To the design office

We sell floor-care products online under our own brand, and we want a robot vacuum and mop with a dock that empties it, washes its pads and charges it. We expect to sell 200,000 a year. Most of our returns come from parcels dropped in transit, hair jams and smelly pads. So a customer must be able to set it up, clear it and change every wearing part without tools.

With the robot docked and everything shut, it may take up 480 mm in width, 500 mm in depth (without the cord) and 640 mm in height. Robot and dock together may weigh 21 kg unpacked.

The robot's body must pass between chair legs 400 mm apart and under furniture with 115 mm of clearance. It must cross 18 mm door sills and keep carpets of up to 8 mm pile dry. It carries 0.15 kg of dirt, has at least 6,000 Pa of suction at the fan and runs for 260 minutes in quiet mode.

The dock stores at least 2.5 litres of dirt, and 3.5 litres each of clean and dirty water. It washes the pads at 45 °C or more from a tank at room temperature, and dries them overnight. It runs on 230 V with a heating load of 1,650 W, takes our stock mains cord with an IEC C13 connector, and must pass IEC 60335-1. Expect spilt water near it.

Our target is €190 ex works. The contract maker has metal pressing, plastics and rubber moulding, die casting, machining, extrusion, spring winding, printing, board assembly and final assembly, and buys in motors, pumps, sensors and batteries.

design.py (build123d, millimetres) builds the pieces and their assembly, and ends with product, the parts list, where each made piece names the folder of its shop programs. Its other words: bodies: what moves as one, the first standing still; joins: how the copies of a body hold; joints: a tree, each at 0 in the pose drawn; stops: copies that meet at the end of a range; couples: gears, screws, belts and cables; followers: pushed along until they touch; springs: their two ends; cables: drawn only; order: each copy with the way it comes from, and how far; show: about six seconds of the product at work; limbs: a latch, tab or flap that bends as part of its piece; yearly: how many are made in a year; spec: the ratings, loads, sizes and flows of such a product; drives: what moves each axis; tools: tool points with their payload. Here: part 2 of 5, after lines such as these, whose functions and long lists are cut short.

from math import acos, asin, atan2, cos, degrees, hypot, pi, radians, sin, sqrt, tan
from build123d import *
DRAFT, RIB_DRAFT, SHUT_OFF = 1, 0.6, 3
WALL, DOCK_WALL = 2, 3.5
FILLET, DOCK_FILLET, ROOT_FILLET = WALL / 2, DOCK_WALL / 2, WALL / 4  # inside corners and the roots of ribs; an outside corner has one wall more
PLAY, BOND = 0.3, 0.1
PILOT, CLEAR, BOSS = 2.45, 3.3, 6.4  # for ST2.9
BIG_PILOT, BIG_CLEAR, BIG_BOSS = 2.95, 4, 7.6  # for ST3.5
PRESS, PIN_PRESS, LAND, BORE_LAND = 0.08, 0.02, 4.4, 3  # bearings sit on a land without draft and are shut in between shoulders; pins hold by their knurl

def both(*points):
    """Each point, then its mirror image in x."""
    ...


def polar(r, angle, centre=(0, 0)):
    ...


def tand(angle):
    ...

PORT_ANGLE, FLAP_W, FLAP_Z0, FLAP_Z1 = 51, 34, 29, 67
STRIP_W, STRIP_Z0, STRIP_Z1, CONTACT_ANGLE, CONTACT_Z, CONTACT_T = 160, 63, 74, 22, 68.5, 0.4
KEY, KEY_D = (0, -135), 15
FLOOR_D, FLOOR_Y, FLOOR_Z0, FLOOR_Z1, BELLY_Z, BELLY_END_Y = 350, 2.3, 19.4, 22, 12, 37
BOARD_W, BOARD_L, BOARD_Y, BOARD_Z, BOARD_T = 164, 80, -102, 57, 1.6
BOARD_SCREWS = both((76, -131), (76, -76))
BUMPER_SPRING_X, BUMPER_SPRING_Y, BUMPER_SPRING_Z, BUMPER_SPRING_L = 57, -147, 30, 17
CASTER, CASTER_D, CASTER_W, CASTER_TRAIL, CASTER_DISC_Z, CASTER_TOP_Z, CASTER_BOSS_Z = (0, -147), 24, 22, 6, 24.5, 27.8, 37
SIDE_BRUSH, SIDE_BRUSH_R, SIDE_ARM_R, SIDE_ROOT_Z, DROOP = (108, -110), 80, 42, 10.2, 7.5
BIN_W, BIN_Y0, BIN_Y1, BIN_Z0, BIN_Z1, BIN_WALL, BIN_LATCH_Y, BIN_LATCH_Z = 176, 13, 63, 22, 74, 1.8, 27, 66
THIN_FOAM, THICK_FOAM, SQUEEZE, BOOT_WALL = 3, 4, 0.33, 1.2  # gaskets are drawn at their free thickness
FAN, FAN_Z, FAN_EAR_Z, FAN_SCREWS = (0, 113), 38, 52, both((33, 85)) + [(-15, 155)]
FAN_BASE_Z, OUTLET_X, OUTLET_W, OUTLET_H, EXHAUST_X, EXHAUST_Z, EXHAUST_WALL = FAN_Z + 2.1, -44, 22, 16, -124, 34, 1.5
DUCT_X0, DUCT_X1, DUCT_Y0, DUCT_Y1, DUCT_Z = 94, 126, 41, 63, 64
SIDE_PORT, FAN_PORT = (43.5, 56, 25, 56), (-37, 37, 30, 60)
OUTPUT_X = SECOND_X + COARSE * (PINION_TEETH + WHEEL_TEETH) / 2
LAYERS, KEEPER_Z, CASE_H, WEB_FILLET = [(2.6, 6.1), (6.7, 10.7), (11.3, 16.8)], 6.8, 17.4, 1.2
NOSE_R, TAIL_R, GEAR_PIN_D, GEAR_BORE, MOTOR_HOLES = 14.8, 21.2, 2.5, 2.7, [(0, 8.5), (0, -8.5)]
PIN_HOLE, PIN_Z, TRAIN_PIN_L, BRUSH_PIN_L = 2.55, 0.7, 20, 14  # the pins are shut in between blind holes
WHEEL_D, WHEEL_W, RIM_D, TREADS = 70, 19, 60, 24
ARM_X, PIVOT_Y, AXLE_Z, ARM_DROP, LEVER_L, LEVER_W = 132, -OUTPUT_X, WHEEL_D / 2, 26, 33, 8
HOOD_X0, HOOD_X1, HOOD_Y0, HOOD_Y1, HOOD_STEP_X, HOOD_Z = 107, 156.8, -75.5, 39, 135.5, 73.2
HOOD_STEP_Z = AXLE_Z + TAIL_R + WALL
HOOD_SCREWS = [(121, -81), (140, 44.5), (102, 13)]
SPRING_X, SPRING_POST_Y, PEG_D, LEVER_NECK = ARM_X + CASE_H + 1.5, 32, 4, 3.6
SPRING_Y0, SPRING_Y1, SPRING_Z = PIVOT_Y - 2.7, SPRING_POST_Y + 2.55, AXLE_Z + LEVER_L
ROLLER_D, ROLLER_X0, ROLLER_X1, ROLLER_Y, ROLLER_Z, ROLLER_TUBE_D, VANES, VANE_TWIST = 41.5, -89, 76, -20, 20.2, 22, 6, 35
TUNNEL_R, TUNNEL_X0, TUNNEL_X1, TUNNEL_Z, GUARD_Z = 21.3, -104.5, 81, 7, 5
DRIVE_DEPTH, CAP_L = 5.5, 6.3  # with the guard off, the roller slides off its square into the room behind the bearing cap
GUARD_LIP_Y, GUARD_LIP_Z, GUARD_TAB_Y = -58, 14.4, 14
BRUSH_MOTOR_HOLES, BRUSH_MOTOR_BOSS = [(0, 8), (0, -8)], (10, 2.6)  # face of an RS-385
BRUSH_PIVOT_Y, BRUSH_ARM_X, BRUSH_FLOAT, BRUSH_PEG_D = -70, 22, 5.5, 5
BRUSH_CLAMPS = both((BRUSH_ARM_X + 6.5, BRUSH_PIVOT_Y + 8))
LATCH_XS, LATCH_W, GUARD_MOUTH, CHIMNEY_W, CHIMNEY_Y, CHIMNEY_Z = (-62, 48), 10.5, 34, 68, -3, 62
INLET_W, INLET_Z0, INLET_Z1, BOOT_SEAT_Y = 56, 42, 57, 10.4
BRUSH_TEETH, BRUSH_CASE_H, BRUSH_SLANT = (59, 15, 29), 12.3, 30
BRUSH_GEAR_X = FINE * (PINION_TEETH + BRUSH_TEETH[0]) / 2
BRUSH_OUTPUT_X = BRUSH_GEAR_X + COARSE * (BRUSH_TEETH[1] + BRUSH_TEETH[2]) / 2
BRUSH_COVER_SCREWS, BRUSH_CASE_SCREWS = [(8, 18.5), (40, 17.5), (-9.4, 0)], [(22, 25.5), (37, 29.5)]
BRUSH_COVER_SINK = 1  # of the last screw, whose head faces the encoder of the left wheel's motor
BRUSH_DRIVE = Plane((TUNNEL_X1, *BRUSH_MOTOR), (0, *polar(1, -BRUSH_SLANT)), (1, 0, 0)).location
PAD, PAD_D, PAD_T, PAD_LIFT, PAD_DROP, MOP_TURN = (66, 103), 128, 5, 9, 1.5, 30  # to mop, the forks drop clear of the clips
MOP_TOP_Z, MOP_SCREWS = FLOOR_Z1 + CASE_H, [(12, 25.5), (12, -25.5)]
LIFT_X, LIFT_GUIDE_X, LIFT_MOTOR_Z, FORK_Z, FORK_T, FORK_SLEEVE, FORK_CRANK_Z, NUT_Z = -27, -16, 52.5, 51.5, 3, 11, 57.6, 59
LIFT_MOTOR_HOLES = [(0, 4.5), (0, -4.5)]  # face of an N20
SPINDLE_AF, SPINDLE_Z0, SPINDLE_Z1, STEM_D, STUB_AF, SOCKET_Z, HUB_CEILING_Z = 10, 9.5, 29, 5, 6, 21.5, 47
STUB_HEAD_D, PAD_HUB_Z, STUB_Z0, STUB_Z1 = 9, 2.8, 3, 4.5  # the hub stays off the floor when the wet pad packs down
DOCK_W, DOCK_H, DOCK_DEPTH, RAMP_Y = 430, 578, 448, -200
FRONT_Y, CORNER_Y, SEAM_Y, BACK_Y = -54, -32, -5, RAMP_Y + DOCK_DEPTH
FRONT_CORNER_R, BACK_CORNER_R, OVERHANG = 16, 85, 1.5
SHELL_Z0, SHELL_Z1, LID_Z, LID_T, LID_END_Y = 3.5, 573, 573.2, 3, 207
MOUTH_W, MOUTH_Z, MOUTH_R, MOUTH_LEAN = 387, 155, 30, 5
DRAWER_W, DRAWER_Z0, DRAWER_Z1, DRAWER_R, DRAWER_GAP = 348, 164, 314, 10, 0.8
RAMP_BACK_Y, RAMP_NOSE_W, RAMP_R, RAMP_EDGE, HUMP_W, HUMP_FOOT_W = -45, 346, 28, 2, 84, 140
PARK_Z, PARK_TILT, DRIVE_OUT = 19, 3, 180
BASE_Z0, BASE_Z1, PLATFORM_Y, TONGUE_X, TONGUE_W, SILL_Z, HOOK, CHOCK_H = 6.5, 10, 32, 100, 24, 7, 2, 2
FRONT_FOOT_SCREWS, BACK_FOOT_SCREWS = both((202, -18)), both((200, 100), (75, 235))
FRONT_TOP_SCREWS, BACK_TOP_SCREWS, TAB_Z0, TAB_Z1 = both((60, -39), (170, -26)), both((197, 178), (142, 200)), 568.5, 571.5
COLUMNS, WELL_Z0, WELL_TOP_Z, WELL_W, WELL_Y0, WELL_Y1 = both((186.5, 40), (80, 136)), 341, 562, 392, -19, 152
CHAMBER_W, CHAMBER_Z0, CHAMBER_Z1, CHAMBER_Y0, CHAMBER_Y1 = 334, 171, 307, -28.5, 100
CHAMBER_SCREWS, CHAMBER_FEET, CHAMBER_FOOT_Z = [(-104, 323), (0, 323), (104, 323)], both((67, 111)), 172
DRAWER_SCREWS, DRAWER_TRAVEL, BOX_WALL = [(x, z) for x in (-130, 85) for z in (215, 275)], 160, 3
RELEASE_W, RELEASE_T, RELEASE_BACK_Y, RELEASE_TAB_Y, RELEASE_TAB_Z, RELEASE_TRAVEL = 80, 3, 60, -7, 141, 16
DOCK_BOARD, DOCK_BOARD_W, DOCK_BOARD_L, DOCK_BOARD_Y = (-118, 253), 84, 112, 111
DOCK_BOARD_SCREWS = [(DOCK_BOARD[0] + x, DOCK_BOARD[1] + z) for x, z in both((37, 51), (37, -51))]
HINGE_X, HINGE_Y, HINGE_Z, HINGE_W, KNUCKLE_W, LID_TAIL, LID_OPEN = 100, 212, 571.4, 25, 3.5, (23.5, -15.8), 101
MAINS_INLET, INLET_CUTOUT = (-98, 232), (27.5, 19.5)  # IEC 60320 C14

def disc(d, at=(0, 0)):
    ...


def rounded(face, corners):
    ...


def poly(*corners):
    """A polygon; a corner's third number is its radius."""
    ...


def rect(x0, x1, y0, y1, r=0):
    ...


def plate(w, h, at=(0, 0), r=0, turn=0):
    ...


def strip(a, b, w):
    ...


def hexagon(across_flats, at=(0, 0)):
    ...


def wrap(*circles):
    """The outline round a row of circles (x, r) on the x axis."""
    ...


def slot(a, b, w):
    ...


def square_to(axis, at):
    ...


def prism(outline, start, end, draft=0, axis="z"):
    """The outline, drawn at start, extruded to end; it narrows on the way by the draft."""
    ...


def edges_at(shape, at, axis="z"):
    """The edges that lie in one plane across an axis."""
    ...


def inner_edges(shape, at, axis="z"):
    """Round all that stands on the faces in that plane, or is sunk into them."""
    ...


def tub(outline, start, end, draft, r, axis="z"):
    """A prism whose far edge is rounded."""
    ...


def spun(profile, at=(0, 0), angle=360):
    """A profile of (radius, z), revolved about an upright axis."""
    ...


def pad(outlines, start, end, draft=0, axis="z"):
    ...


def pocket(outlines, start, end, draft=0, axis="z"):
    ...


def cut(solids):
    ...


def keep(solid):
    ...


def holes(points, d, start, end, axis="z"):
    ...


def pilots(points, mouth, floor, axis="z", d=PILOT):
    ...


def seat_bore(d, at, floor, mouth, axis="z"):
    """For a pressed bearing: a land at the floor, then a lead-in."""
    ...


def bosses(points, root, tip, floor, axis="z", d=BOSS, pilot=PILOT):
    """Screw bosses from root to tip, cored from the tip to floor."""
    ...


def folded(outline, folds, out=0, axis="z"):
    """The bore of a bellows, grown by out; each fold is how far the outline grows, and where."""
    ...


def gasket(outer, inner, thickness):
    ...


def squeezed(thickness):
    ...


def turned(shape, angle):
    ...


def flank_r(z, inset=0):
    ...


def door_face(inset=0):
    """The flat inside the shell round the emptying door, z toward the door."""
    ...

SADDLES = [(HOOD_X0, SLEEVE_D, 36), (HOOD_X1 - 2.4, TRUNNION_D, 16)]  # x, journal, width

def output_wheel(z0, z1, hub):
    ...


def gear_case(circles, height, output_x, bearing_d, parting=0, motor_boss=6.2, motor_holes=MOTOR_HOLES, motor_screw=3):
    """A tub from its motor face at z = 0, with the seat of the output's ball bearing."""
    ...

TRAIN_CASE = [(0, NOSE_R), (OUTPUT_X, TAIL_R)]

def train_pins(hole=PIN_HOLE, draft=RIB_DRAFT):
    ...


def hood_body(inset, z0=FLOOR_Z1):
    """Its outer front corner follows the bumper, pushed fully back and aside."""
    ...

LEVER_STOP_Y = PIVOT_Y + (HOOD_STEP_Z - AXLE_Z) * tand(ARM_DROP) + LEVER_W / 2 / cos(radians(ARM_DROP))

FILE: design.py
def hood_arches():
    """Over the saddles of the chassis: the upper halves of the arm's bearings. They widen downward on all sides, for the mould's halves to shut on; the inboard one runs out through the hood's corner."""
    lean, arches = (AXLE_Z - FLOOR_Z1) * tand(SHUT_OFF), []
    for x, d, w in SADDLES:
        front, back = HOOD_Y0 if x == HOOD_X0 else PIVOT_Y - w / 2 - 0.2, PIVOT_Y + w / 2 + 0.2
        outline = poly((front - lean, FLOOR_Z1), (back + lean, FLOOR_Z1), (back, AXLE_Z), (front, AXLE_Z)) + disc(d + 0.3, (PIVOT_Y, AXLE_Z))
        arches += [prism(outline, x - 5, x + 8, 0, "x") & prism(rect(x, x + 2.4, -100, 0), AXLE_Z + d / 2 + 1, FLOOR_Z1, -SHUT_OFF)]
    return arches


def make_wheel_hood(side=1):
    with BuildPart() as p:
        add(hood_body(0))
        pad([slot(s, to, 8) for s, to in zip(HOOD_SCREWS, [(HOOD_SCREWS[0][0], HOOD_Y0), (HOOD_SCREWS[1][0], HOOD_Y1), (HOOD_X0, HOOD_SCREWS[2][1])])], FLOOR_Z1, FLOOR_Z1 + WALL)
        cut(hood_body(WALL))
        holes(HOOD_SCREWS, CLEAR, FLOOR_Z1, FLOOR_Z1 + WALL)
        cut(hood_arches())
        pocket(rect(ARM_X + CASE_H - PLAY, HOOD_X1 - 2.6, PIVOT_Y - LEVER_W / 2 - PLAY, LEVER_STOP_Y), HOOD_STEP_Z - WALL - FILLET, HOOD_STEP_Z)  # the lever's slot also holds the arm outboard
        pad(disc(PEG_D, (SPRING_X, SPRING_POST_Y)), HOOD_Z, HOOD_STEP_Z, -RIB_DRAFT)
        gusset = poly((SPRING_POST_Y, HOOD_STEP_Z), (SPRING_POST_Y, SPRING_Z - 4.6), (SPRING_POST_Y - 3, SPRING_Z - 4.6), (SPRING_POST_Y - 12, HOOD_STEP_Z))
        add(prism(gusset, SPRING_X - 2, SPRING_X + 2, 0, "x") & prism(plate(1.6, 40, (SPRING_X, SPRING_POST_Y)), HOOD_STEP_Z, HOOD_Z, RIB_DRAFT))
        if side < 0:
            mirror(about=Plane.YZ, mode=Mode.REPLACE)
    return p.part


def make_wheel_hood_mirrored():
    return make_wheel_hood(-1)


RIM = [(RIM_D / 2 + r, z) for r, z in ((-0.1, -1 - WHEEL_W), (0, -13.2), (0.6, -12), (0, -10.8), (-0.15, -1))]


def make_wheel_hub():
    """A bead round the rim keys the tyre."""
    r, z0, z1 = RIM_D / 2, -1 - WHEEL_W, -1
    with BuildPart() as p:
        add(spun([(CLEAR / 2, -13), (r - 2.2, -13, FILLET), (r - 2, z0), *RIM, (r - 2, z1), (r - 2.2, -11, FILLET), (6.3, -11, FILLET), (6.15, -3), (CLEAR / 2, -3)]))
        pad([strip(polar(6, 60 * k), polar(r - 1.5, 60 * k), 1.5) for k in range(6)], -13, z0 + 2, RIB_DRAFT)
        fillet(edges_at(p.part, -13).filter_by(GeomType.LINE).filter_by(lambda e: e.length > r / 2), ROOT_FILLET)
        pocket(hexagon(8.1), -3, -11, RIB_DRAFT)
    return p.part


def make_tyre():
    """Moulded onto the hub's rim."""
    z0, z1 = -1 - WHEEL_W, -1
    with BuildPart() as p:
        add(spun([*RIM, (WHEEL_D / 2, z1), (WHEEL_D / 2, z0)]))
        # the gaps run right across, so that a sill's straight edge can enter one
        pocket([plate(6.4, 4.4, polar(WHEEL_D / 2, a), 0, a) for a in [360 * (k + 0.5) / TREADS for k in range(TREADS)]], z0, z1)
    return p.part


# Caster
def make_caster_fork():
    """It swivels on a small greased thrust collar; its cheeks are skids that lift the roller over a door sill."""
    cheek, top = CASTER_W / 2 + 0.4, CASTER_DISC_Z + WALL
    side = poly((-12.3, top), (-12.1, BELLY_Z + 1), (-4, 5.5, 2), (CASTER_TRAIL + 4.5, 5.5, 3.5), (CASTER_TRAIL + 5.5, top))
    with BuildPart() as p:
        pad(disc(38), CASTER_DISC_Z, top)
        add([prism(side, s * cheek, s * (cheek + 4), 0, "x") & prism(rect(s * cheek, s * (cheek + 3), -20, 20), CASTER_DISC_Z, 0, RIB_DRAFT) for s in (1, -1)])
        pad(disc(9.5), top, CASTER_TOP_Z - 0.05)
        pad(disc(7), top, CASTER_BOSS_Z + PLAY, RIB_DRAFT)
        pilots([(0, 0)], CASTER_BOSS_Z + PLAY, top)
        holes([(CASTER_TRAIL, CASTER_D / 2)], 3 - PIN_PRESS, -20, 20, "x")
        # the axle snaps out through a mouth of 2.8; the slit above it lets the cheek give
        y, z = CASTER_TRAIL, CASTER_D / 2
        pocket([poly((y - 2, 5), (y + 2, 5), (y + 1.4, z - 1.5), (y + 1.4, z), (y - 1.4, z), (y - 1.4, z - 1.5)), slot((y, z), (y, z + 9.4), 1.2)], -20, 20, 0, "x")
    return p.part


def make_caster_roller():
    half, r = CASTER_W / 2, CASTER_D / 2
    barrel = Edge.make_three_point_arc((r - 2.2, -half), (r, 0), (r - 2.2, half))
    with BuildPart() as p:
        add(spun(Face(Wire([barrel, *Wire.make_polygon([(r - 2.2, half), (1.7, half), (1.6, 0), (1.7, -half), (r - 2.2, -half)], close=False).edges()]))))
        cut([spun([(3.6, s * 1), (r - 3.4, s * 1), (r - 3.2, s * half), (3.3, s * half)]) for s in (1, -1)])
    return p.part


# Main brush
def tunnel_section(r, flare):
    """Round above the chassis floor, with legs down to the guard."""
    foot = r + flare * (FLOOR_Z1 - TUNNEL_Z) * tand(RIB_DRAFT)
    legs = Wire.make_polygon([(ROLLER_Y + r, FLOOR_Z1), (ROLLER_Y + foot, TUNNEL_Z), (ROLLER_Y - foot, TUNNEL_Z), (ROLLER_Y - r, FLOOR_Z1)], close=False)
    return Face(Wire([*legs.edges(), Edge.make_three_point_arc(*[polar(r, a, (ROLLER_Y, FLOOR_Z1)) for a in (180, 90, 0)])]))


TUNNEL_OUT = TUNNEL_R + 2.2
BRUSH_CASE_HOLES = [tuple((BRUSH_DRIVE * Pos(x, y)).position)[1:] for x, y in BRUSH_CASE_SCREWS]


def chimney(inset):
    return tub(rect(inset - CHIMNEY_W / 2, CHIMNEY_W / 2 - inset, ROLLER_Y - 6 + inset, CHIMNEY_Y - inset, 4 - inset), FLOOR_Z1, CHIMNEY_Z - inset, RIB_DRAFT, 3.2 - inset)


def brush_room():
    tunnel = prism(tunnel_section(TUNNEL_R, 1), TUNNEL_X0, TUNNEL_X1, 0, "x") & prism(rect(TUNNEL_X0 + 2.1, TUNNEL_X1 - 1.8, -60, 20), TUNNEL_Z, 60, RIB_DRAFT)
    return [tunnel.fillet(FILLET, tunnel.edges().filter_by(Axis.X, reverse=True) - edges_at(tunnel, TUNNEL_Z)), chimney(2.2)]


def inlet_outline(out=0):
    return rect(-INLET_W / 2 - out, INLET_W / 2 + out, INLET_Z0 - out, INLET_Z1 + out, 3 + out)


def make_brush_housing():
    z = FLOOR_Z1
    with BuildPart() as p:
        pad(tunnel_section(TUNNEL_OUT, -1), TUNNEL_X0, TUNNEL_X1, 0, "x")
        pocket(poly((TUNNEL_X0, z), (TUNNEL_X0 + 0.3, z + 26), (-120, z + 26), (-120, 0), (TUNNEL_X0 + 0.25, 0)), -60, 20, 0, "y")
        add(chimney(0))
        for y, top in BRUSH_CASE_HOLES:
            pad(poly((y - 3, top + 3.2, 2.8), (y + 3, top + 3.2, 2.8), (y + 3.2, top - 12), (y - 3.2, top - 12)), TUNNEL_X1, TUNNEL_X1 - 9, 0, "x")
        # arms with their pegs, the lugs that the guard latches on, and the rests on the chassis
        for side in (1, -1):
            for end in (z + 4, z - 4):
                pad(rect(side * (BRUSH_ARM_X - 2), side * (BRUSH_ARM_X + 2), BRUSH_PIVOT_Y - 4, ROLLER_Y - TUNNEL_R), z, end, RIB_DRAFT)
            pad(disc(BRUSH_PEG_D, (BRUSH_PIVOT_Y, z)), side * BRUSH_ARM_X, side * (BRUSH_ARM_X + 9), 0, "x")
            for x in LATCH_XS:
                pad(poly(*[(ROLLER_Y + side * (TUNNEL_OUT + dy), z + dz) for dy, dz in ((-1, 0), (0.9, 0), (0.9, -1), (-0.1, -3), (-1, -3))]), x - 6, x + 6, 0, "x")
            pad(rect(side * 70, side * 78, ROLLER_Y + TUNNEL_OUT - 2, ROLLER_Y + 30), z, z + 2.5)
        cut(brush_room())
        pocket(inlet_outline(), CHIMNEY_Y - 4, CHIMNEY_Y + 1, 0, "y")
        holes([(ROLLER_Y, ROLLER_Z)], 20.2, TUNNEL_X1 - 3, TUNNEL_X1, "x")
        holes(BRUSH_CASE_HOLES, PILOT, TUNNEL_X1, TUNNEL_X1 - 9, "x")
    return p.part


LATCH_Y, LATCH_ROOT_Z, LATCH_TIP_Z = TUNNEL_OUT + 1.1, FLOOR_Z1 - 0.15, FLOOR_Z1 + 0.65
CAP_X = ROLLER_X0 - 0.6


def latch_taper(x):
    """A latch narrows toward its barb, and so does the blade of the mould that forms it."""
    return prism(plate(LATCH_W, 80, (x, ROLLER_Y)), TUNNEL_Z, 30, SHUT_OFF)


def make_brush_guard():
    """Its barbs hold at 45 degrees, so that a pull of 20 N on the two tabs lets it go. The lip in front rides up a door sill."""
    front, back = ROLLER_Y - LATCH_Y, ROLLER_Y + LATCH_Y
    section = poly((front - 0.2, TUNNEL_Z), (GUARD_LIP_Y, GUARD_LIP_Z), (GUARD_LIP_Y + 0.1, GUARD_LIP_Z - WALL), (front, GUARD_Z), (back, GUARD_Z), (back + 2.5, TUNNEL_Z - 1), (back + 2.5, TUNNEL_Z))
    with BuildPart() as p:
        pad(section, TUNNEL_X0, TUNNEL_X1 - 0.5, 0, "x")
        pad([rect(x - 8, x + 8, back - 3, GUARD_TAB_Y, 2.5) for x in LATCH_XS], TUNNEL_Z, GUARD_Z)
        pocket(rect(ROLLER_X0 - 1, ROLLER_X1 + 1, ROLLER_Y - GUARD_MOUTH / 2, ROLLER_Y + GUARD_MOUTH / 2, 3), 0, TUNNEL_Z)
        latch = ((0.2, TUNNEL_Z), (2.1, TUNNEL_Z), (1.4, FLOOR_Z1 + 3.6), (0.2, FLOOR_Z1 + 3.6), (-0.8, FLOOR_Z1 + 1.2), (-0.8, LATCH_TIP_Z), (0, LATCH_ROOT_Z))
        for x in LATCH_XS:
            add([prism(poly(*[(ROLLER_Y + side * (LATCH_Y + dy), z) for dy, z in latch]), x - 6, x + 6, 0, "x") & latch_taper(x) for side in (1, -1)])
            pocket([rect(x - LATCH_W / 2, x + LATCH_W / 2, ROLLER_Y + side * (LATCH_Y - 2), ROLLER_Y + side * (LATCH_Y + 0.2)) for side in (1, -1)], TUNNEL_Z, 0, -2)
        pad([plate(1.6, 2.6, (x, ROLLER_Y + side * (TUNNEL_R - 1.5))) for x in (TUNNEL_X1 - 3, TUNNEL_X0 + 3.3) for side in (1, -1)], TUNNEL_Z, TUNNEL_Z + 2.5)
        # two stops behind the bearing cap keep the roller on its square
        flange = CAP_X - WALL - PLAY
        stop = prism(poly((flange, TUNNEL_Z), (flange - 0.1, TUNNEL_Z + 4), (flange - 2, TUNNEL_Z + 7), (flange - 4, TUNNEL_Z + 7), (flange - 7, TUNNEL_Z)), -50, 10, 0, "y")
        add([stop & prism(plate(40, 1.6, (flange, ROLLER_Y + side * 14.5)), TUNNEL_Z, TUNNEL_Z + 8, RIB_DRAFT) for side in (1, -1)])
    return p.part


SCRAPER = [(0, 0), (0.9, 0), (1.3, GUARD_Z - 1), (5, GUARD_Z - 1), (5, GUARD_Z), (0, GUARD_Z)]


def make_scraper():
    """A rubber blade that shuts the gap behind the roller, so that the air comes in from the front."""
    with BuildPart() as p:
        pad(poly(*SCRAPER), ROLLER_X0, ROLLER_X1, 0, "x")
    return p.part


BRUSH_CASE = [(0, 13.8), (BRUSH_GEAR_X, 20.9), (BRUSH_OUTPUT_X, 14.8)]


def make_brush_gear_case():
    with BuildPart() as p:
        gear_case(BRUSH_CASE, BRUSH_CASE_H, BRUSH_OUTPUT_X, 16, 0, BRUSH_MOTOR_BOSS[0], BRUSH_MOTOR_HOLES, 2.5)
        pad([slot((x, y), (x - 3, 16), 8) for x, y in BRUSH_CASE_SCREWS], 0, WALL, DRAFT)
        bosses(BRUSH_COVER_SCREWS, 0, BRUSH_CASE_H, WALL)
        pad(disc(5.6, (BRUSH_GEAR_X, 0)), WALL, WALL + 0.3)
        holes([(BRUSH_GEAR_X, 0)], PIN_HOLE, PIN_Z, 5)
        holes(BRUSH_CASE_SCREWS, CLEAR, 0, WALL)
    return p.part


def make_brush_gear_cover():
    with BuildPart() as p:
        pad([wrap(*BRUSH_CASE)] + [disc(BOSS, s) for s in BRUSH_COVER_SCREWS[:2]], BRUSH_CASE_H, BRUSH_CASE_H + WALL)
        pad(disc(5.6, (BRUSH_GEAR_X, 0)), BRUSH_CASE_H - PLAY, PIN_Z + BRUSH_PIN_L + 0.9)
        holes([(BRUSH_GEAR_X, 0)], PIN_HOLE, 0, PIN_Z + BRUSH_PIN_L + 0.2)
        holes(BRUSH_COVER_SCREWS, CLEAR, 0, 20)
        holes(BRUSH_COVER_SCREWS[2:], 6, BRUSH_CASE_H + WALL - BRUSH_COVER_SINK, 20)
    return p.part


ROLLER_L = ROLLER_X1 - ROLLER_X0
ROLLER_BORE = ROLLER_TUBE_D - 3


def make_roller_tube():
    with BuildPart() as p:
        pad(disc(ROLLER_TUBE_D) - disc(ROLLER_BORE), 2 - ROLLER_L / 2, ROLLER_L / 2 - 2)
    return p.part


def make_roller_sleeve():
    half, hub = ROLLER_L / 2 - 2, ROLLER_TUBE_D / 2 + 1.6
    star = [polar(r, 360 * k / VANES + degrees(w / r)) for k in range(VANES) for r, w in ((hub - 1, -1.1), (ROLLER_D / 2, -0.6), (ROLLER_D / 2, 0.6), (hub - 1, 1.1))]
    with BuildPart() as p:
        vanes = Solid.extrude_linear_with_rotation(poly(*star), (0, 0, 0), (0, 0, half), VANE_TWIST)
        add([vanes, vanes.mirror(Plane.XY)])
        pad(disc(2 * hub), -half, half)
        holes([(0, 0)], ROLLER_TUBE_D - 0.6, -half, half)
    return p.part


def roller_plug():
    """A flange on z = 0 to 2 and a hollow spigot that is solvent-bonded into the tube."""
    r = ROLLER_BORE / 2
    add(spun([(0, 2), (14, 2), (14, 0), (r - BOND / 2, 0), (r - 0.14, -8), (r - 0.5, -9), (r - 1.9, -9), (r - 2.1, 0), (0, 0)]))


def make_drive_plug():
    with BuildPart() as p:
        roller_plug()
        pad(plate(9.4, 9.4, r=2.4), 0, -9, RIB_DRAFT)
        pocket(plate(5.8, 5.8, r=0.5), 2, -7.6, RIB_DRAFT)
        pocket(plate(6.8, 6.8, r=1), 2, 1.2, 35)
    return p.part


def make_idle_plug():
    with BuildPart() as p:
        roller_plug()
        add(spun([(0, 2), (5.2, 2), (5.1, 2.6), (4 + PRESS / 2, 2.6), (4 + PRESS / 2, 2.6 + LAND), (3.85, 7.6), (0, 7.6)]))  # seat of a 688 bearing
        pocket(disc(4.2), 0, 5.8, DRAFT)
    return p.part


def make_bearing_cap():
    back = CAP_X - CAP_L
    with BuildPart() as p:
        pad(tunnel_section(TUNNEL_R - PLAY, 1), CAP_X, CAP_X - WALL, 0, "x")
        pad(disc(20, (ROLLER_Y, ROLLER_Z)), CAP_X - WALL, back, DRAFT, "x")
        seat_bore(16, (ROLLER_Y, ROLLER_Z), CAP_X - 5, CAP_X, "x")
        pocket(disc(13.6, (ROLLER_Y, ROLLER_Z)), CAP_X - 5, back, 2, "x")
    return p.part


def make_pivot_clamp():
    """Holds a peg of the brush housing down in its groove; its screw stands on the origin."""
    peg = BRUSH_PIVOT_Y - BRUSH_CLAMPS[0][1]
    with BuildPart() as p:
        pad(rect(-4, 4, peg - 5, 4, 1.5), 0, WALL)
        pad(disc(BRUSH_PEG_D + 4, (peg, 0)) & rect(-20, 20, 0, 20), -3.9, 3.9, 0, "x")
        holes([(peg, 0)], BRUSH_PEG_D + 0.25, -5, 5, "x")
        holes([(0, 0)], CLEAR, 0, WALL)
    return p.part


BOOT_FOLDS = [(-0.2, CHIMNEY_Y - 3.8), (-1, CHIMNEY_Y - 2.7), (-1, CHIMNEY_Y + 0.2), (3.5, 2.5), (0, BOOT_SEAT_Y - 2.6), (0, BOOT_SEAT_Y + 1.6), (2.4, BIN_Y0 + 0.9)]


def make_inlet_boot():
    """A bellows that lets the brush float: a bead in the chimney, a flange in the chassis and a lip on the bin."""
    with BuildPart() as p:
        add(folded(inlet_outline, BOOT_FOLDS, BOOT_WALL, "y"))
        pad(inlet_outline(5), BOOT_SEAT_Y, BOOT_SEAT_Y + 1.4, 0, "y")
        cut(folded(inlet_outline, BOOT_FOLDS, 0, "y"))
    return p.part


# Side brushes
def droop_frame(turn):
    """Along one arm of a side brush."""
    return Rot(0, 0, turn) * Pos(0, 0, SIDE_ROOT_Z) * Rot(0, DROOP, 0)


def make_side_brush():
    arm = prism(poly((8, -3), (SIDE_ARM_R, -2.3, 1), (SIDE_ARM_R, 2.3, 1), (8, 3)), -0.4, 2.4) - prism(plate(30, 2.5, (SIDE_ARM_R, 0)), -1, 1.1)
    with BuildPart() as p:
        add(spun([(0, 9.5), (4, 9.5), (4.1, 7.4), (12, 7.4), (13, 8.6), (13, 11.3), (12, 12), (5.2, 12), (5, 15), (0, 15)]))
        add([arm.moved(droop_frame(120 * k)) for k in range(3)])
        pocket(plate(5.1, 5.1), 15, 11.5)
        holes([(0, 0)], 6 + BOND, 0, 11.5)  # seat of the magnet that holds the brush on its shaft
    return p.part


# Bin, ducts
def bin_outline(inset=0):
    return rect(inset - BIN_W / 2, BIN_W / 2 - inset, BIN_Y0 + inset, BIN_Y1 - inset, 6 - inset)


def bin_body(inset=0, z0=BIN_Z0):
    return prism(bin_outline(inset), BIN_Z1, z0, DRAFT)


def bin_lean(z):
    return (BIN_Z1 - z) * tand(DRAFT)


def grown(window, out):
    x0, x1, z0, z1 = window
    return rect(x0 - out, x1 + out, z0 - out, z1 + out, 3 + out)

FILTER_W, FILTER_T, FAN_DUCT_W = 100, 10, 52
FILTER_Y = BIN_Y1 - BIN_WALL - bin_lean(BIN_Z0) - squeezed(THIN_FOAM) + 0.15 - FILTER_T / 2


def bin_ports():
    """From the brush, to the fan and to the emptying duct."""
    return {"-Y": [prism(inlet_outline(), BIN_Y0 + 4, BIN_Y0 - 30, 0, "y")],
            "+Y": [prism(rect(side * 2, side * FAN_PORT[1], *FAN_PORT[2:], 3), BIN_Y1 - 4, BIN_Y1 + 30, 0, "y") for side in (1, -1)],
            "+X": [prism(grown(SIDE_PORT, 0), BIN_W / 2 - 4, BIN_W / 2 + 30, 0, "x")]}


def bin_room():
    return tub(bin_outline(BIN_WALL), BIN_Z1, BIN_Z0 + BIN_WALL, DRAFT, BIN_WALL / 2)


def make_dust_bin():
    front = FILTER_Y - FILTER_T / 2
    with BuildPart() as p:
        add(bin_body())
        chamfer(p.edges().group_by(Axis.Z)[0], 1)
        cut(bin_room())
        half, back = FILTER_W / 2, BIN_Y1 - 1.3
        guide = [(half + 2.1, back), (half + 2.1, front - 1.9, 1.5), (half - 3, front - 1.9), (half - 3, front), (half + 0.1, front, PLAY), (half + 0.1, back)]
        pad([poly(*[(side * x, *rest) for x, *rest in guide]) for side in (1, -1)], BIN_Z0 + 1, BIN_Z1 - 12, RIB_DRAFT)
        fillet(p.edges().filter_by(GeomType.LINE).filter_by(lambda e: e.length > 30 and abs(abs(e.center().X) - half) < 3 and e.center().Y > FILTER_Y), ROOT_FILLET)
        lugs = [poly(*[(side * (BIN_W / 2 + x), BIN_LATCH_Z + z) for x, z in ((-0.5, 0), (1, 0), (1, 0.6), (-0.5, 4.5))]) for side in (1, -1)]
        pad(lugs, BIN_LATCH_Y - 4, BIN_LATCH_Y + 4, 0, "y")
        cut([port for ports in bin_ports().values() for port in ports])
    return p.part


def latch_window(side):
    return prism(rect(BIN_LATCH_Y - 4.3, BIN_LATCH_Y + 4.3, BIN_LATCH_Z - 0.1, BIN_LATCH_Z + 4.8), side * BIN_W / 2, side * (BIN_W / 2 + 30), 0, "x")


BIN_SPIGOT = BIN_WALL + squeezed(THIN_FOAM)


def make_bin_lid():
    """The bin is lifted by its grips, so a loop at each end snaps over a lug."""
    grips = [(0, BIN_Y0 + y) for y in (13, 27.5)]
    with BuildPart() as p:
        pad([bin_outline(), plate(BIN_W + 3.4, 16, (0, BIN_LATCH_Y))], BIN_Z1, BIN_Z1 + WALL)
        add([tub(plate(54, 13, g, 5), BIN_Z1, BIN_Z1 - 8, 3, 2.4) for g in grips])
        fillet(inner_edges(p.part, BIN_Z1), 0.6)
        cut([tub(plate(51, 10, g, 3.5), BIN_Z1 + WALL, BIN_Z1 - 6.4, 3, 0.8) for g in grips])
        pad(bin_outline(BIN_SPIGOT) - bin_outline(BIN_SPIGOT + 1.4), BIN_Z1, BIN_Z1 - THIN_FOAM)
        pad([plate(1.6, 16, (side * (BIN_W / 2 + 0.9), BIN_LATCH_Y)) for side in (1, -1)], BIN_Z1, BIN_LATCH_Z - 3, RIB_DRAFT)
        cut([latch_window(side) for side in (1, -1)])
        pad(plate(60, 1.4, (0, FILTER_Y)), BIN_Z1, BIN_Z1 - 3)
    return p.part


BIN_LID_GASKET = (bin_outline(BIN_SPIGOT - THIN_FOAM), bin_outline(BIN_SPIGOT))
FILTER_GASKET, SIDE_GASKET = (grown(FAN_PORT, 3.5), grown(FAN_PORT, 0)), (grown(SIDE_PORT, 3), grown(SIDE_PORT, 0))
DOOR_GASKET = (plate(FLAP_W, FLAP_Z1 - FLAP_Z0, r=6), plate(FLAP_W - 8, FLAP_Z1 - FLAP_Z0 - 8, r=2))
BIN_FLAP, BIN_FLAP_T = rect(SIDE_PORT[0] - 8, SIDE_PORT[1] - PLAY, SIDE_PORT[2] + PLAY, SIDE_PORT[3] - PLAY, 3), 0.8


def make_bin_lid_gasket():
    return gasket(*BIN_LID_GASKET, THIN_FOAM)


def make_filter_gasket():
    return gasket(*FILTER_GASKET, THIN_FOAM)


def make_side_gasket():
    return gasket(*SIDE_GASKET, THIN_FOAM)


def make_door_gasket():
    return gasket(*DOOR_GASKET, THIN_FOAM)


def make_bin_flap():
    """Bonded inside the bin along its front edge; it keeps the dirt in until the dock draws it out through the side port."""
    with BuildPart() as p:
        pad(BIN_FLAP, 0, BIN_FLAP_T)
    return p.part


def make_inlet_flap():
    """Bonded inside the bin above its inlet; the air from the brush lifts it, and with the fan off it keeps the dirt in."""
    with BuildPart() as p:
        pad(rect(-INLET_W / 2 - 3, INLET_W / 2 + 3, INLET_Z0 - 3, INLET_Z1 + 6, 3), 0, BIN_FLAP_T)
    return p.part


def fan_duct_body(inset, z0=FLOOR_Z1):
    """Its corners are round, but for the outer edge of the face that the gasket lies on."""
    front, back, r = BIN_Y1 - 5, BIN_Y1 + 13.5 - inset, WALL + FILLET - inset
    tall = tub(rect(inset - 41, 41 - inset, front, back, r + 1), z0, 65 - inset, RIB_DRAFT, r)
    body = tall + tub(slot((0, front + 20), FAN, FAN_DUCT_W - 2 * inset), z0, FAN_Z - inset, RIB_DRAFT, r)
    body = body.fillet(FILLET + inset, edges_at(body, FAN_Z - inset).filter_by(Axis.X).sort_by(Axis.Y)[-1:]) - bin_body(-squeezed(THIN_FOAM) - inset, 0)
    return body.fillet(FILLET, body.faces().sort_by(Axis.Y)[0].edges().sort_by(Axis.Z)[1:]) if inset else body


def fan_duct_window():
    return prism(grown(FAN_PORT, 0), BIN_Y1 + 5, BIN_Y1 - 30, 0, "y")


def make_fan_duct():
    with BuildPart() as p:
        add(fan_duct_body(0))
        cut(fan_duct_body(WALL))
        cut(fan_duct_window())
        holes([FAN], 32, FAN_Z - WALL, FAN_Z)
    return p.part


def emptying_duct_body(inset, top=DUCT_Z, r=0):
    outline = poly((80, DUCT_Y0 + inset), (DUCT_X1 - inset, DUCT_Y0 + inset, 20 - inset), (DUCT_X1 - inset, 170), (DUCT_X0 + inset, 170), (DUCT_X0 + inset, DUCT_Y1 - inset, 1 + inset), (80, DUCT_Y1 - inset))
    ends = [prism(plate(200, 200), -inset, 60).moved(door_face(squeezed(THIN_FOAM))), prism(rect(0, BIN_W / 2 + squeezed(THIN_FOAM) + inset, 0, 100), BIN_Z1, 0, DRAFT)]
    body = tub(outline, FLOOR_Z1, top - inset, RIB_DRAFT, r) if r else prism(outline, FLOOR_Z1, top - inset, RIB_DRAFT)
    return body.cut(*ends)


def emptying_duct_room():
    """Rounded under its roof and in the corners of its two ends."""
    room = emptying_duct_body(WALL)
    roof = edges_at(room, DUCT_Z - WALL)
    corners = (room.edges() - roof - edges_at(room, FLOOR_Z1)).filter_by(lambda e: e.center().X < DUCT_X0 or e.center().Y > 100)
    return room.fillet(FILLET, roof + corners)


def emptying_duct_windows():
    return {"-X": prism(grown(SIDE_PORT, 0), DUCT_X0, 60, 0, "x"), "+Y": prism(rect(100.5, 119, FLAP_Z0 + 4.5, DUCT_Z - 2.5, 2), 105, 180, 0, "y")}


def make_emptying_duct():
    top = FLAP_Z1 + 1
    with BuildPart() as p:
        add(emptying_duct_body(0, r=WALL + FILLET))
        add(emptying_duct_body(0, top) & turned(prism(rect(-40, 40, flank_r(top, 7.5), 200), DUCT_Z - 4, top + 1, RIB_DRAFT), PORT_ANGLE - 90.6))  # backs the top of the gasket
        cut(emptying_duct_room())
        cut(list(emptying_duct_windows().values()))
    return p.part


def make_fan_gasket():
    return gasket(disc(46), disc(32), THIN_FOAM)


OUTLET_Z0 = FAN_BASE_Z + 4
EXHAUST_TOP_Z = OUTLET_Z0 + OUTLET_H - WALL


def exhaust(out=0):
    """The duct's bore, grown by out: a sleeve on the fan's outlet, a neck past the pad unit and a wide mouth."""
    sleeve = (FAN[1] + BOND, FAN[1] + OUTLET_W - BOND, OUTLET_Z0 + BOND, OUTLET_Z0 + OUTLET_H - BOND)
    neck = (FAN[1] + WALL, FAN[1] + OUTLET_W - WALL, OUTLET_Z0 + WALL, EXHAUST_TOP_Z)
    stations = [(OUTLET_X + 7.5, sleeve), (OUTLET_X - 0.5, sleeve), (OUTLET_X - 5, neck), (-88, neck), (-104, (96, 126, EXHAUST_Z, EXHAUST_TOP_Z)), (EXHAUST_X, (94, 120, EXHAUST_Z, EXHAUST_TOP_Z))]
    return Solid.make_loft([rect(y0 - out, y1 + out, z0 - out, z1 + out, 2 + out).moved(square_to("x", x).location).outer_wire() for x, (y0, y1, z0, z1) in stations], True)


def make_exhaust_duct():
    """Leads the fan's air to the vents in the right flank."""
    with BuildPart() as p:
        add(exhaust(EXHAUST_WALL))
        cut(exhaust())
    return p.part


MUFFLER = plate(18, 21, (EXHAUST_X + 10, 108), 2)


def make_muffler():
    """Lines the roof of the exhaust duct's mouth; the air passes under it."""
    with BuildPart() as p:
        pad(MUFFLER, 0, THICK_FOAM)
    return p.part


# Pad units
def make_mop_case():
    """Built like a wheel arm, from its motor face; the floor of the chassis closes it."""
    local = lambda x, y=0: (OUTPUT_X - x, y)
    level = lambda z: MOP_TOP_Z - z
    with BuildPart() as p:
        gear_case(TRAIN_CASE, CASE_H, OUTPUT_X, 24, WALL / 2)
        train_pins(GEAR_PIN_D - PIN_PRESS, 0)  # pins and gears stay in when the case is turned over
        pad([slot(local(x, y), local(x, y * 0.78), 8) for x, y in MOP_SCREWS], 0, WALL)
        holes([local(*s) for s in MOP_SCREWS], CLEAR, 0, WALL)
        # tower for the lift motor (N20, 10 x 12, 30 long with its encoder) and the boss of the guide pin
        for end in (level(LIFT_MOTOR_Z + WALL), CASE_H):
            pad(plate(14.6, 16.6, local(LIFT_X), 2), 1, end, RIB_DRAFT)
        pad(slot(local(LIFT_GUIDE_X), local(LIFT_X), 7), level(FORK_Z - PAD_DROP), 0, -RIB_DRAFT)
        pocket(plate(10.85, 12.85, local(LIFT_X), 0.4), CASE_H, level(LIFT_MOTOR_Z), RIB_DRAFT)
        holes([local(LIFT_X)], 4.4, level(LIFT_MOTOR_Z + WALL), 0)
        holes([local(LIFT_X + x, y) for x, y in LIFT_MOTOR_HOLES], 1.8, level(LIFT_MOTOR_Z + WALL), 0)
        holes([local(LIFT_GUIDE_X)], 3 - PIN_PRESS, level(FORK_Z), level(FORK_Z - 10.5))
        pocket(poly((-3, CASE_H), (3, CASE_H), (2.5, CASE_H - 6), (-2.5, CASE_H - 6)), OUTPUT_X - LIFT_X, OUTPUT_X - LIFT_X + 10, 0, "x")
    return p.part


def make_spindle_gear():
    z0, z1, bearing = MOP_TOP_Z - LAYERS[2][1], MOP_TOP_Z - LAYERS[2][0], MOP_TOP_Z - WALL
    with BuildPart() as p:
        output_wheel(z0, z1, 17)
        add(spun([(0, FLOOR_Z0), (7.45, FLOOR_Z0), (7.5, z0), (8.5, z0), (8.3, bearing), (7.5 + PRESS / 2, bearing), (7.5 + PRESS / 2, bearing + LAND), (7.4, bearing + 5), (7.2, HUB_CEILING_Z + WALL), (0, HUB_CEILING_Z + WALL)]))  # seat of a 6802 bearing
        pocket(hexagon(SPINDLE_AF + 0.6), FLOOR_Z0, HUB_CEILING_Z, 0.5)
        holes([(0, 0)], STEM_D + 0.25, 30, 60)
    return p.part


CLIP_Z = FORK_Z + FORK_T


def make_spindle():
    """Its hexagon slides in the gear, with silicone grease."""
    with BuildPart() as p:
        pad(hexagon(SPINDLE_AF), SPINDLE_Z0, SPINDLE_Z1)
        add(spun([(0, SPINDLE_Z1), (STEM_D / 2, SPINDLE_Z1), (STEM_D / 2, CLIP_Z), (2, CLIP_Z), (2, CLIP_Z + 0.75), (STEM_D / 2, CLIP_Z + 0.75), (STEM_D / 2, CLIP_Z + 2.5), (2, CLIP_Z + 3), (0, CLIP_Z + 3)]))  # groove for DIN 6799 4
        pocket(hexagon(STUB_AF + 0.15), SPINDLE_Z0, SOCKET_Z + 3)
    return p.part


def nut_slot():
    """An ISO 4032 M4 nut slides in from the end, and the lead screw keeps it there."""
    flat = 3.5 - PRESS / 2
    return prism(poly((LIFT_X - 30, -flat), (LIFT_X + 2.05, -flat), (LIFT_X + 4.1, 0), (LIFT_X + 2.05, flat), (LIFT_X - 30, flat)), NUT_Z, NUT_Z + 3.3)


def fork_crank():
    """The room under the fork's raised end, where the lift motor's tower stands."""
    foot = LIFT_GUIDE_X - 3.1
    return prism(poly((foot + 20 * tand(SHUT_OFF), FORK_Z - 20), (foot - (FORK_CRANK_Z - FORK_Z) * tand(SHUT_OFF), FORK_CRANK_Z), (-80, FORK_CRANK_Z), (-80, FORK_Z - 20)), -40, 40, 0, "y")


def make_lift_fork():
    guide, nut = (LIFT_GUIDE_X, 0), (LIFT_X, 0)
    with BuildPart() as p:
        pad(wrap((LIFT_GUIDE_X, 3), (0, 6)), FORK_Z, FORK_Z + FORK_T, DRAFT)
        pad(poly((LIFT_X, -3.3), (LIFT_GUIDE_X + 3.3, -3.3, 3), (LIFT_GUIDE_X + 3.3, 3.3, 3), (LIFT_X, 3.3)), FORK_Z, FORK_CRANK_Z + FORK_T, RIB_DRAFT)
        pad(disc(5.8, guide), FORK_Z + FORK_SLEEVE, FORK_CRANK_Z + FORK_T, -DRAFT)
        pad(disc(11.6, nut), FORK_CRANK_Z, NUT_Z + 5.2, RIB_DRAFT)
        cut([fork_crank(), nut_slot()])
        holes([nut], 4.5, FORK_CRANK_Z, NUT_Z + 6)
        holes([guide], 3.2, FORK_Z, FORK_Z + FORK_SLEEVE)
        holes([(0, 0)], STEM_D + 0.5, FORK_Z, FORK_Z + FORK_T)
    return p.part


def make_pad_plate():
    r = PAD_D / 2 - 3
    with BuildPart() as p:
        add(spun([(0, PAD_HUB_Z), (6.1, PAD_HUB_Z), (6.2, PAD_T), (r, PAD_T), (r, PAD_T + 1.2), (r - 2, PAD_T + 2.6), (r - 4, PAD_T + 2.6), (r - 4.2, PAD_T + 1.8), (6.2, PAD_T + 1.8), (6, SPINDLE_Z0 - PLAY), (0, SPINDLE_Z0 - PLAY)]))
        pad([strip(polar(5.5, 45 * k), polar(r - 3, 45 * k), 1.4) for k in range(8)], PAD_T + 1.8, PAD_T + 2.6)
        pocket([plate(9, 16, polar(34, a), 3, a) for a in [45 * k + 22.5 for k in range(8)]], PAD_T, PAD_T + 2)
        pocket(hexagon(STUB_AF - PRESS / 2), SPINDLE_Z0, STUB_Z1)
        holes([(0, 0)], STUB_HEAD_D - PRESS, 0, STUB_Z1)
    return p.part


def make_pad_stub():
    """The plate hangs on its head and turns with its hexagon."""
    with BuildPart() as p:
        pad(disc(STUB_HEAD_D), STUB_Z0, STUB_Z1)
        pad(hexagon(STUB_AF), STUB_Z1, SOCKET_Z)
    return p.part


def make_mop_pad():
    with BuildPart() as p:
        pad(disc(PAD_D) - disc(30), 0, PAD_T)
    return p.part


def bent_strip(path, thickness, radius):
    """The side view of a strip that lies to the left of a path of straights, with an inner bend radius."""
    ways = [atan2(b[1] - a[1], b[0] - a[0]) for a, b in zip(path, path[1:])]
    right, left = [], []
    for point, before, after in zip(path, ways[:1] + ways, ways + ways[-1:]):
        turn = after - before
        radii = (radius + thickness * (turn > 0), radius + thickness * (turn < 0)) if turn else (0, 0)
        right.append((*point, radii[0]))
        left.append((*polar(thickness / cos(turn / 2), degrees(before + after) / 2 + 90, point), radii[1]))
    return poly(*right, *left[::-1])


CONTACT_W, CONTACT_H, CONTACT_TAB, CONTACT_BEND = 7, 6, 7, 0.4
CONTACT_PATH = [(0, 0), (CONTACT_H, 0), (CONTACT_H, CONTACT_TAB)]


def make_charging_contact():
    """Its face lies on z = 0; the solder tab stands up through the rear strip."""
    with BuildPart() as p:
        pad(bent_strip(CONTACT_PATH, CONTACT_T, CONTACT_BEND), -CONTACT_W / 2, CONTACT_W / 2, 0, "y")
    return p.part


def spring_tube(outer, wire, length):
    with BuildPart() as p:
        pad(disc(outer) - disc(outer - 2 * wire), 0, length)
    return p.part


# outside diameter, wire, fitted length, free length, active coils
WHEEL_SPRING = (8, 0.8, round(SPRING_Y1 - SPRING_Y0, 2), 47, 42)  # pulls 12.5 N: 8.5 N at the tyre, just under what it carries while mopping, so the arm lies on its upper stop
PAD_SPRING = (8, 0.5, HUB_CEILING_Z - SPINDLE_Z1, 30.5, 7)  # with the weight of spindle and pad, 3 N on each pad
BUMPER_SPRING = (7, 0.45, BUMPER_SPRING_L, 23, 7)  # the pair trips the light gates at 3 N


def make_wheel_spring():
    outer, wire, length = WHEEL_SPRING[:3]
    eye = (outer - wire) / 2
    with BuildPart() as p:
        pad(disc(outer) - disc(outer - 2 * wire), 1.5 * eye, length - 1.5 * eye)
        pad([disc(outer - 0.1, (0, z)) - disc(outer - 2 * wire, (0, z)) for z in (eye, length - eye)], -wire / 2, wire / 2, 0, "y")
        keep(prism(disc(2 * outer), 0, length))
    return p.part


def make_pad_spring():
    return spring_tube(*PAD_SPRING[:3])


def make_bumper_spring():
    return spring_tube(*BUMPER_SPRING[:3])


# Sockets of the main board: x, y and the angle that the mouth faces, or None for upward
BOARD_CORNER, SOCKET_Z0, BOARD_FRONT, BOARD_BACK = 6, BOARD_Z + BOARD_T + 3, BOARD_Y - BOARD_L / 2, BOARD_Y + BOARD_L / 2
SOCKETS = {name: (x, BOARD_BACK, 90) for name, x in (("contacts", 38.5), ("main brush", 22), ("power switch", 12.5), ("battery", 0), ("receiver", -13.5), ("speaker", -22), ("fan", -36.5))}
SOCKETS |= {"lidar": (-24, -133, None), "start key": (*KEY, None), "3D sensor": (24, -133, None)}
for side, hand in ((1, "left"), (-1, "right")):
    SOCKETS |= {f"{hand} {name}": (side * BOARD_W / 2, y, 90 - side * 90) for name, y in (("wheel", -91), ("sensors", -108), ("side brush", -121))}
    SOCKETS |= {f"{hand} pad": (side * 65, BOARD_BACK, 90), f"{hand} lift": (side * 52.5, BOARD_BACK, 90), f"{hand} front": (side * 62, BOARD_FRONT, -90)}
DOCK_SOCKETS = {"supply": (26, -40), "relays": (10, -40), "dryer": (-6, -40), "leaves": (-20, -40), "beacon": (30, -18), "thermistor": (-20, -8),
                "air pump": (26, 12), "water pump": (-6, 12), "clean level": (17, 30), "dirty level": (-12, 30), "basin": (26, 41), "tank": (12, 41), "bag": (-2, 41), "flow": (-16, 41)}
BOARD_HOLES = [(x, y - BOARD_Y) for x, y in BOARD_SCREWS]
DOCK_BOARD_HOLES = [(DOCK_BOARD[0] - x, z - DOCK_BOARD[1]) for x, z in DOCK_BOARD_SCREWS]


def make_main_board():
    with BuildPart() as p:
        pad(plate(BOARD_W, BOARD_L, r=BOARD_CORNER), 0, BOARD_T)
        holes(BOARD_HOLES, 3.2, 0, BOARD_T)
    return p.part


def make_dock_board():
    with BuildPart() as p:
        pad(plate(DOCK_BOARD_W, DOCK_BOARD_L, r=3), 0, BOARD_T)
        holes(DOCK_BOARD_HOLES, 3.2, 0, BOARD_T)
    return p.part


# The dock's skin
def dock_plan(inset=0):
    """Bowed in front, widest at the seam, with flanks that draw in to two large corners."""
    half = DOCK_W / 2 - OVERHANG - inset
    nose, tail = half - (SEAM_Y - CORNER_Y) * tand(1.5), half - (BACK_Y - SEAM_Y) * tand(DRAFT)
    front, back = CORNER_Y + inset * 0.8, BACK_Y - inset
    sides = Wire.make_polygon([(nose, front), (half, SEAM_Y), (tail, back), (-tail, back), (-half, SEAM_Y), (-nose, front)], close=False)
    face = Face(Wire([*sides.edges(), Edge.make_three_point_arc((-nose, front), (0, FRONT_Y + inset), (nose, front))]))
    return rounded(face, both((nose, front, FRONT_CORNER_R - inset), (tail, back, BACK_CORNER_R - inset)))


def dock_body(inset=0, z0=SHELL_Z0, z1=SHELL_Z1):
    return prism(dock_plan(inset), z0, z1)


def mouth(inset=0, top=None, z0=0):
    top = MOUTH_Z - inset if top is None else top
    half = lambda z: MOUTH_W / 2 - inset - z * tand(MOUTH_LEAN)
    return poly((-half(z0), z0), (half(z0), z0), (half(top), top, MOUTH_R - inset), (-half(top), top, MOUTH_R - inset))


def drawer_outline(inset=0):
    return rect(inset - DRAWER_W / 2, DRAWER_W / 2 - inset, DRAWER_Z0 + inset, DRAWER_Z1 - inset, max(DRAWER_R - inset, 2))


def tabs(points, z0, z1, toward):
    """Flat lugs from a shell's wall, each with a screw hole."""
    reach = lambda x, y: (x * 1.2, y) if abs(x) > 190 and y > 0 else (x, y + toward * 30)
    add([prism(slot(s, reach(*s), 11), z0, z1) & dock_body(DOCK_WALL - 1) for s in points])
    holes(points, BIG_CLEAR, z0, z1)


def make_front_shell():
    with BuildPart() as p:
        add(dock_body() - dock_body(DOCK_WALL))
        pocket(rect(-250, 250, SEAM_Y + 3, 300), 0, DOCK_H)
        cut(prism(rect(-250, 250, SEAM_Y - 0.2, 300), 0, DOCK_H) - dock_body(DOCK_WALL / 2 + BOND))
        pocket([mouth(), drawer_outline(-DRAWER_GAP)], FRONT_Y - 5, CORNER_Y + 5, 0, "y")
        tabs(FRONT_FOOT_SCREWS, SHELL_Z0, BASE_Z0, -1)
        tabs(FRONT_TOP_SCREWS, TAB_Z0, TAB_Z1, -1)
        add([prism(disc(BIG_BOSS, s), CHAMBER_Y0, FRONT_Y, -RIB_DRAFT, "y") & dock_body(DOCK_WALL - 1) for s in CHAMBER_SCREWS])
        cut([prism(disc(BIG_PILOT, s), CHAMBER_Y0, FRONT_Y, RIB_DRAFT, "y") & dock_body(DOCK_WALL - 0.5) for s in CHAMBER_SCREWS])
        add([prism(plate(300, 1.5, (0, z)), -42, FRONT_Y, -RIB_DRAFT, "y") & dock_body(DOCK_WALL - 1) for z in (380, 440, 500)])  # ribs
    return p.part


# Each hinge is three ribs of the lid between two lugs; their tail swings down in a trough and stops on its front wall.
KNUCKLES = [side * HINGE_X + k * ((HINGE_W - KNUCKLE_W) / 2 - 0.5) for side in (1, -1) for k in (-1, 0, 1)]
LUGS = [side * HINGE_X + k * (HINGE_W + KNUCKLE_W) / 2 for side in (1, -1) for k in (-1, 1)]
TONGUE_HALF = max(LUGS) + 6
TAIL_STOP = polar(hypot(*LID_TAIL), degrees(atan2(LID_TAIL[1], LID_TAIL[0])) - LID_OPEN, (HINGE_Y, HINGE_Z))


def make_rear_shell():
    with BuildPart() as p:
        add(dock_body() - dock_body(DOCK_WALL))
        pocket(rect(-250, 250, -100, SEAM_Y + 0.2), 0, DOCK_H)
        cut(prism(rect(-250, 250, -100, SEAM_Y + 3.2), 0, DOCK_H) & dock_body(DOCK_WALL / 2))
        tabs(BACK_FOOT_SCREWS, SHELL_Z0, BASE_Z0, 1)
        tabs(BACK_TOP_SCREWS, TAB_Z0, TAB_Z1, 1)
        # a ledge behind the lid, a rib under the tank well's deck, exhaust and dryer grilles and the mains inlet with its drip roof
        add(prism(rect(-220, 220, LID_END_Y + 0.5, BACK_Y) - rect(-TONGUE_HALF - 1, TONGUE_HALF + 1, 0, HINGE_Y + 7.8), TAB_Z0, SHELL_Z1) & dock_body(1))
        add(prism(plate(140, 2.6, (0, WELL_TOP_Z - DOCK_WALL - 2)), 232, BACK_Y, -RIB_DRAFT, "y") & dock_body(DOCK_WALL - 1))
        add(prism(plate(36, 1.8, (MAINS_INLET[0], MAINS_INLET[1] + 15)), 222, BACK_Y, -RIB_DRAFT, "y") & dock_body(DOCK_WALL - 1))
        grilles = [plate(46, 4, (x, z + 9 * k), 1.9) for x in (-28, 28) for z, rows in ((205, 9), (45, 5)) for k in range(rows)]
        pocket(grilles + [plate(*INLET_CUTOUT, MAINS_INLET, 2)], BACK_Y - 4, BACK_Y, 0, "y")
    return p.part


TAIL_TOP = [(27.5, -3.4), (7, -3.4), (3.2, 1.8), (2.2, 4.1)]


def about_hinge(*corners):
    return poly(*[(HINGE_Y + y, HINGE_Z + z) for y, z in corners])


def knuckle_outline(x):
    """The tails of the two outer ribs thin out, to clear the round corners of their trough."""
    half, off = KNUCKLE_W / 2, x - HINGE_X * (1 if x > 0 else -1)
    flank_of = lambda side: [(x + side * (half - less), HINGE_Y + y) for y, less in (((-100, 0), (8, 0), (16, 1.2), (100, 1.2)) if side * off > 1 else ((-100, 0), (100, 0)))]
    return poly(*flank_of(1), *flank_of(-1)[::-1])


def make_lid():
    under, tail = DOCK_H - LID_T, HINGE_Y + 2.5
    with BuildPart() as p:
        pad(dock_plan(-OVERHANG), LID_Z + 2.6, DOCK_H, 35)
        pad(dock_plan(-OVERHANG), LID_Z + 2.6, LID_Z, 12)
        pocket(dock_plan(1.6), LID_Z, under)
        keep(prism(rect(-250, 250, -100, LID_END_Y) + rect(-TONGUE_HALF, TONGUE_HALF, 0, tail), 560, 590))
        # ribs and knuckles
        pad([plate(1.8, 196, (x, 88)) for x in (-175, -125, -40, 40, 125, 175)] + [plate(350, 1.8, (0, y)) for y in range(-10, 190, 49)], under, under - 3)
        knuckle = prism(about_hinge((-80, 4.1), (-55, -4.9), (-16.5, -4.9), (-4, -16.5), (8, -17.3), (19.6, -16.6), LID_TAIL, *TAIL_TOP), -200, 200, 0, "x")
        add([prism(knuckle_outline(x), DOCK_H, HINGE_Z - 20, RIB_DRAFT) & knuckle for x in KNUCKLES])
        pocket([plate(KNUCKLE_W + 1, 10, (x, tail)) for x in LUGS], under, DOCK_H)
        holes([(HINGE_Y, HINGE_Z)], 3.2, -120, 120, "x")
    return p.part


BOX_Z0, BOX_Z1, BOX_W = CHAMBER_Z0 + 1.6, CHAMBER_Z1 - 1.7, CHAMBER_W - 3.4
RAIL_X, RAIL_Z, RAIL_W = 140, BOX_Z1 - 8, 1.2  # the drawer's rails, at their front ends


def box_face(z, back=False):
    """Where the leaning front or back of the drawer box lies."""
    lean = (BOX_Z1 - z) * tand(RIB_DRAFT)
    return CHAMBER_Y1 - 4 - lean if back else CHAMBER_Y0 - 2 + lean


def make_lid_liner():
    """Closes the lid's ribs from below."""
    outline, under = lambda inset: rect(inset - 180, 180 - inset, inset - 15, 193 - inset, 6 - inset), DOCK_H - LID_T
    with BuildPart() as p:
        pad(outline(0), under, under - 6, DRAFT)
        pocket(outline(2.4), under, under - 3, DRAFT)
        pocket([plate(HINGE_W + 1, 128, (side * HINGE_X, 195), 3) for side in (1, -1)], under - 6, under, -DRAFT)
    return p.part


def rim_outline(inset=0):
    """The drawer's sealing rim passes over the release bar."""
    return rect(inset - DRAWER_W / 2, DRAWER_W / 2 - inset, DRAWER_Z0 + RELEASE_T - PLAY + inset, DRAWER_Z1 - inset, DRAWER_R - inset)


def make_drawer_release():
    """A finger pulls its tab, which hangs in a hollow of the bay's roof, and its bar pushes the drawer off its magnets."""
    with BuildPart() as p:
        pad(rect(-RELEASE_W / 2, RELEASE_W / 2, FRONT_Y + DOCK_WALL + 1, RELEASE_BACK_Y, 3), DRAWER_Z0, DRAWER_Z0 + RELEASE_T)
        pad(rect(-RELEASE_W / 2, RELEASE_W / 2, RELEASE_TAB_Y - RELEASE_T, RELEASE_TAB_Y, 1), DRAWER_Z0, RELEASE_TAB_Z, RIB_DRAFT)
    return p.part


def make_drawer_front():
    with BuildPart() as p:
        pad(drawer_outline(), CHAMBER_Y0 - 2, FRONT_Y - 1, 0, "y")
        keep(dock_body())
        cut(prism(drawer_outline(), 0, FRONT_Y, 0, "y") & dock_body(DOCK_WALL))
        rim = prism(rim_outline(1.6), CHAMBER_Y0 - 2, FRONT_Y, -RIB_DRAFT, "y") - prism(rim_outline(3.6), CHAMBER_Y0 - 2, FRONT_Y, RIB_DRAFT, "y")
        inner = [rim] + [prism(disc(BIG_BOSS, s), box_face(s[1] + BIG_BOSS / 2), FRONT_Y, -RIB_DRAFT, "y") for s in DRAWER_SCREWS]
        # ribs against the suction
        inner += [prism(rect(x - 0.9, x + 0.9, DRAWER_Z0 + RELEASE_T + 2.5, DRAWER_Z1 - 3), CHAMBER_Y0 - 4, FRONT_Y, -RIB_DRAFT, "y") for x in (-105, -55, 0, 55, 105)]
        add([s & dock_body(DOCK_WALL - 1) for s in inner])
        cut([prism(disc(BIG_PILOT, s), CHAMBER_Y0, FRONT_Y, RIB_DRAFT, "y") & dock_body(DOCK_WALL - 0.5) for s in DRAWER_SCREWS])
    return p.part


def park_z(y):
    """The height of the plane that the robot stands on."""
    return PARK_Z + y * tand(PARK_TILT)


RAMP_TOP_Z = park_z(RAMP_BACK_Y) - 0.7


def ramp_z(y):
    return RAMP_EDGE + (RAMP_TOP_Z - RAMP_EDGE) * (y - RAMP_Y) / (RAMP_BACK_Y - RAMP_Y)


def ramp_body(inset=0):
    """A slope with a bevel down each side and a hump for the caster; with an inset, the room under it."""
    half, nose = MOUTH_W / 2 - 2 - inset, RAMP_NOSE_W / 2 - inset
    plan = poly((-half, RAMP_BACK_Y - inset), (-nose, RAMP_Y + inset, RAMP_R - inset), (nose, RAMP_Y + inset, RAMP_R - inset), (half, RAMP_BACK_Y - inset))
    profile = lambda *points: prism(poly((RAMP_Y - 1, -9), *[(y, z - inset) for y, z in points], (RAMP_BACK_Y + 1, -9)), -200, 200, 0, "x")
    slope = profile(*[(y, ramp_z(y)) for y in (RAMP_Y - 1, RAMP_BACK_Y + 1)])
    hump = profile((RAMP_Y - 1, RAMP_EDGE - 1.5), *[(y, park_z(y) - 0.1) for y in (-160, RAMP_BACK_Y + 1)])
    hump &= prism(poly((-HUMP_FOOT_W / 2, -9), (-HUMP_FOOT_W / 2, 3 - inset), (-HUMP_W / 2, 12 - inset), (-HUMP_W / 2 + 8, 18), (HUMP_W / 2 - 8, 18), (HUMP_W / 2, 12 - inset), (HUMP_FOOT_W / 2, 3 - inset), (HUMP_FOOT_W / 2, -9)), -210, 0, 0, "y")
    bevels = prism(poly((-half + inset * 0.4, RAMP_BACK_Y), (-nose + inset * 0.4, RAMP_Y), (-nose, -300), (nose, -300), (nose - inset * 0.4, RAMP_Y), (half - inset * 0.4, RAMP_BACK_Y), (half, 20), (-half, 20)), RAMP_EDGE, 20, 45)
    return (slope + hump) & prism(plan, 0, 20, DRAFT) & (bevels + prism(plate(500, 500), 0, RAMP_EDGE))
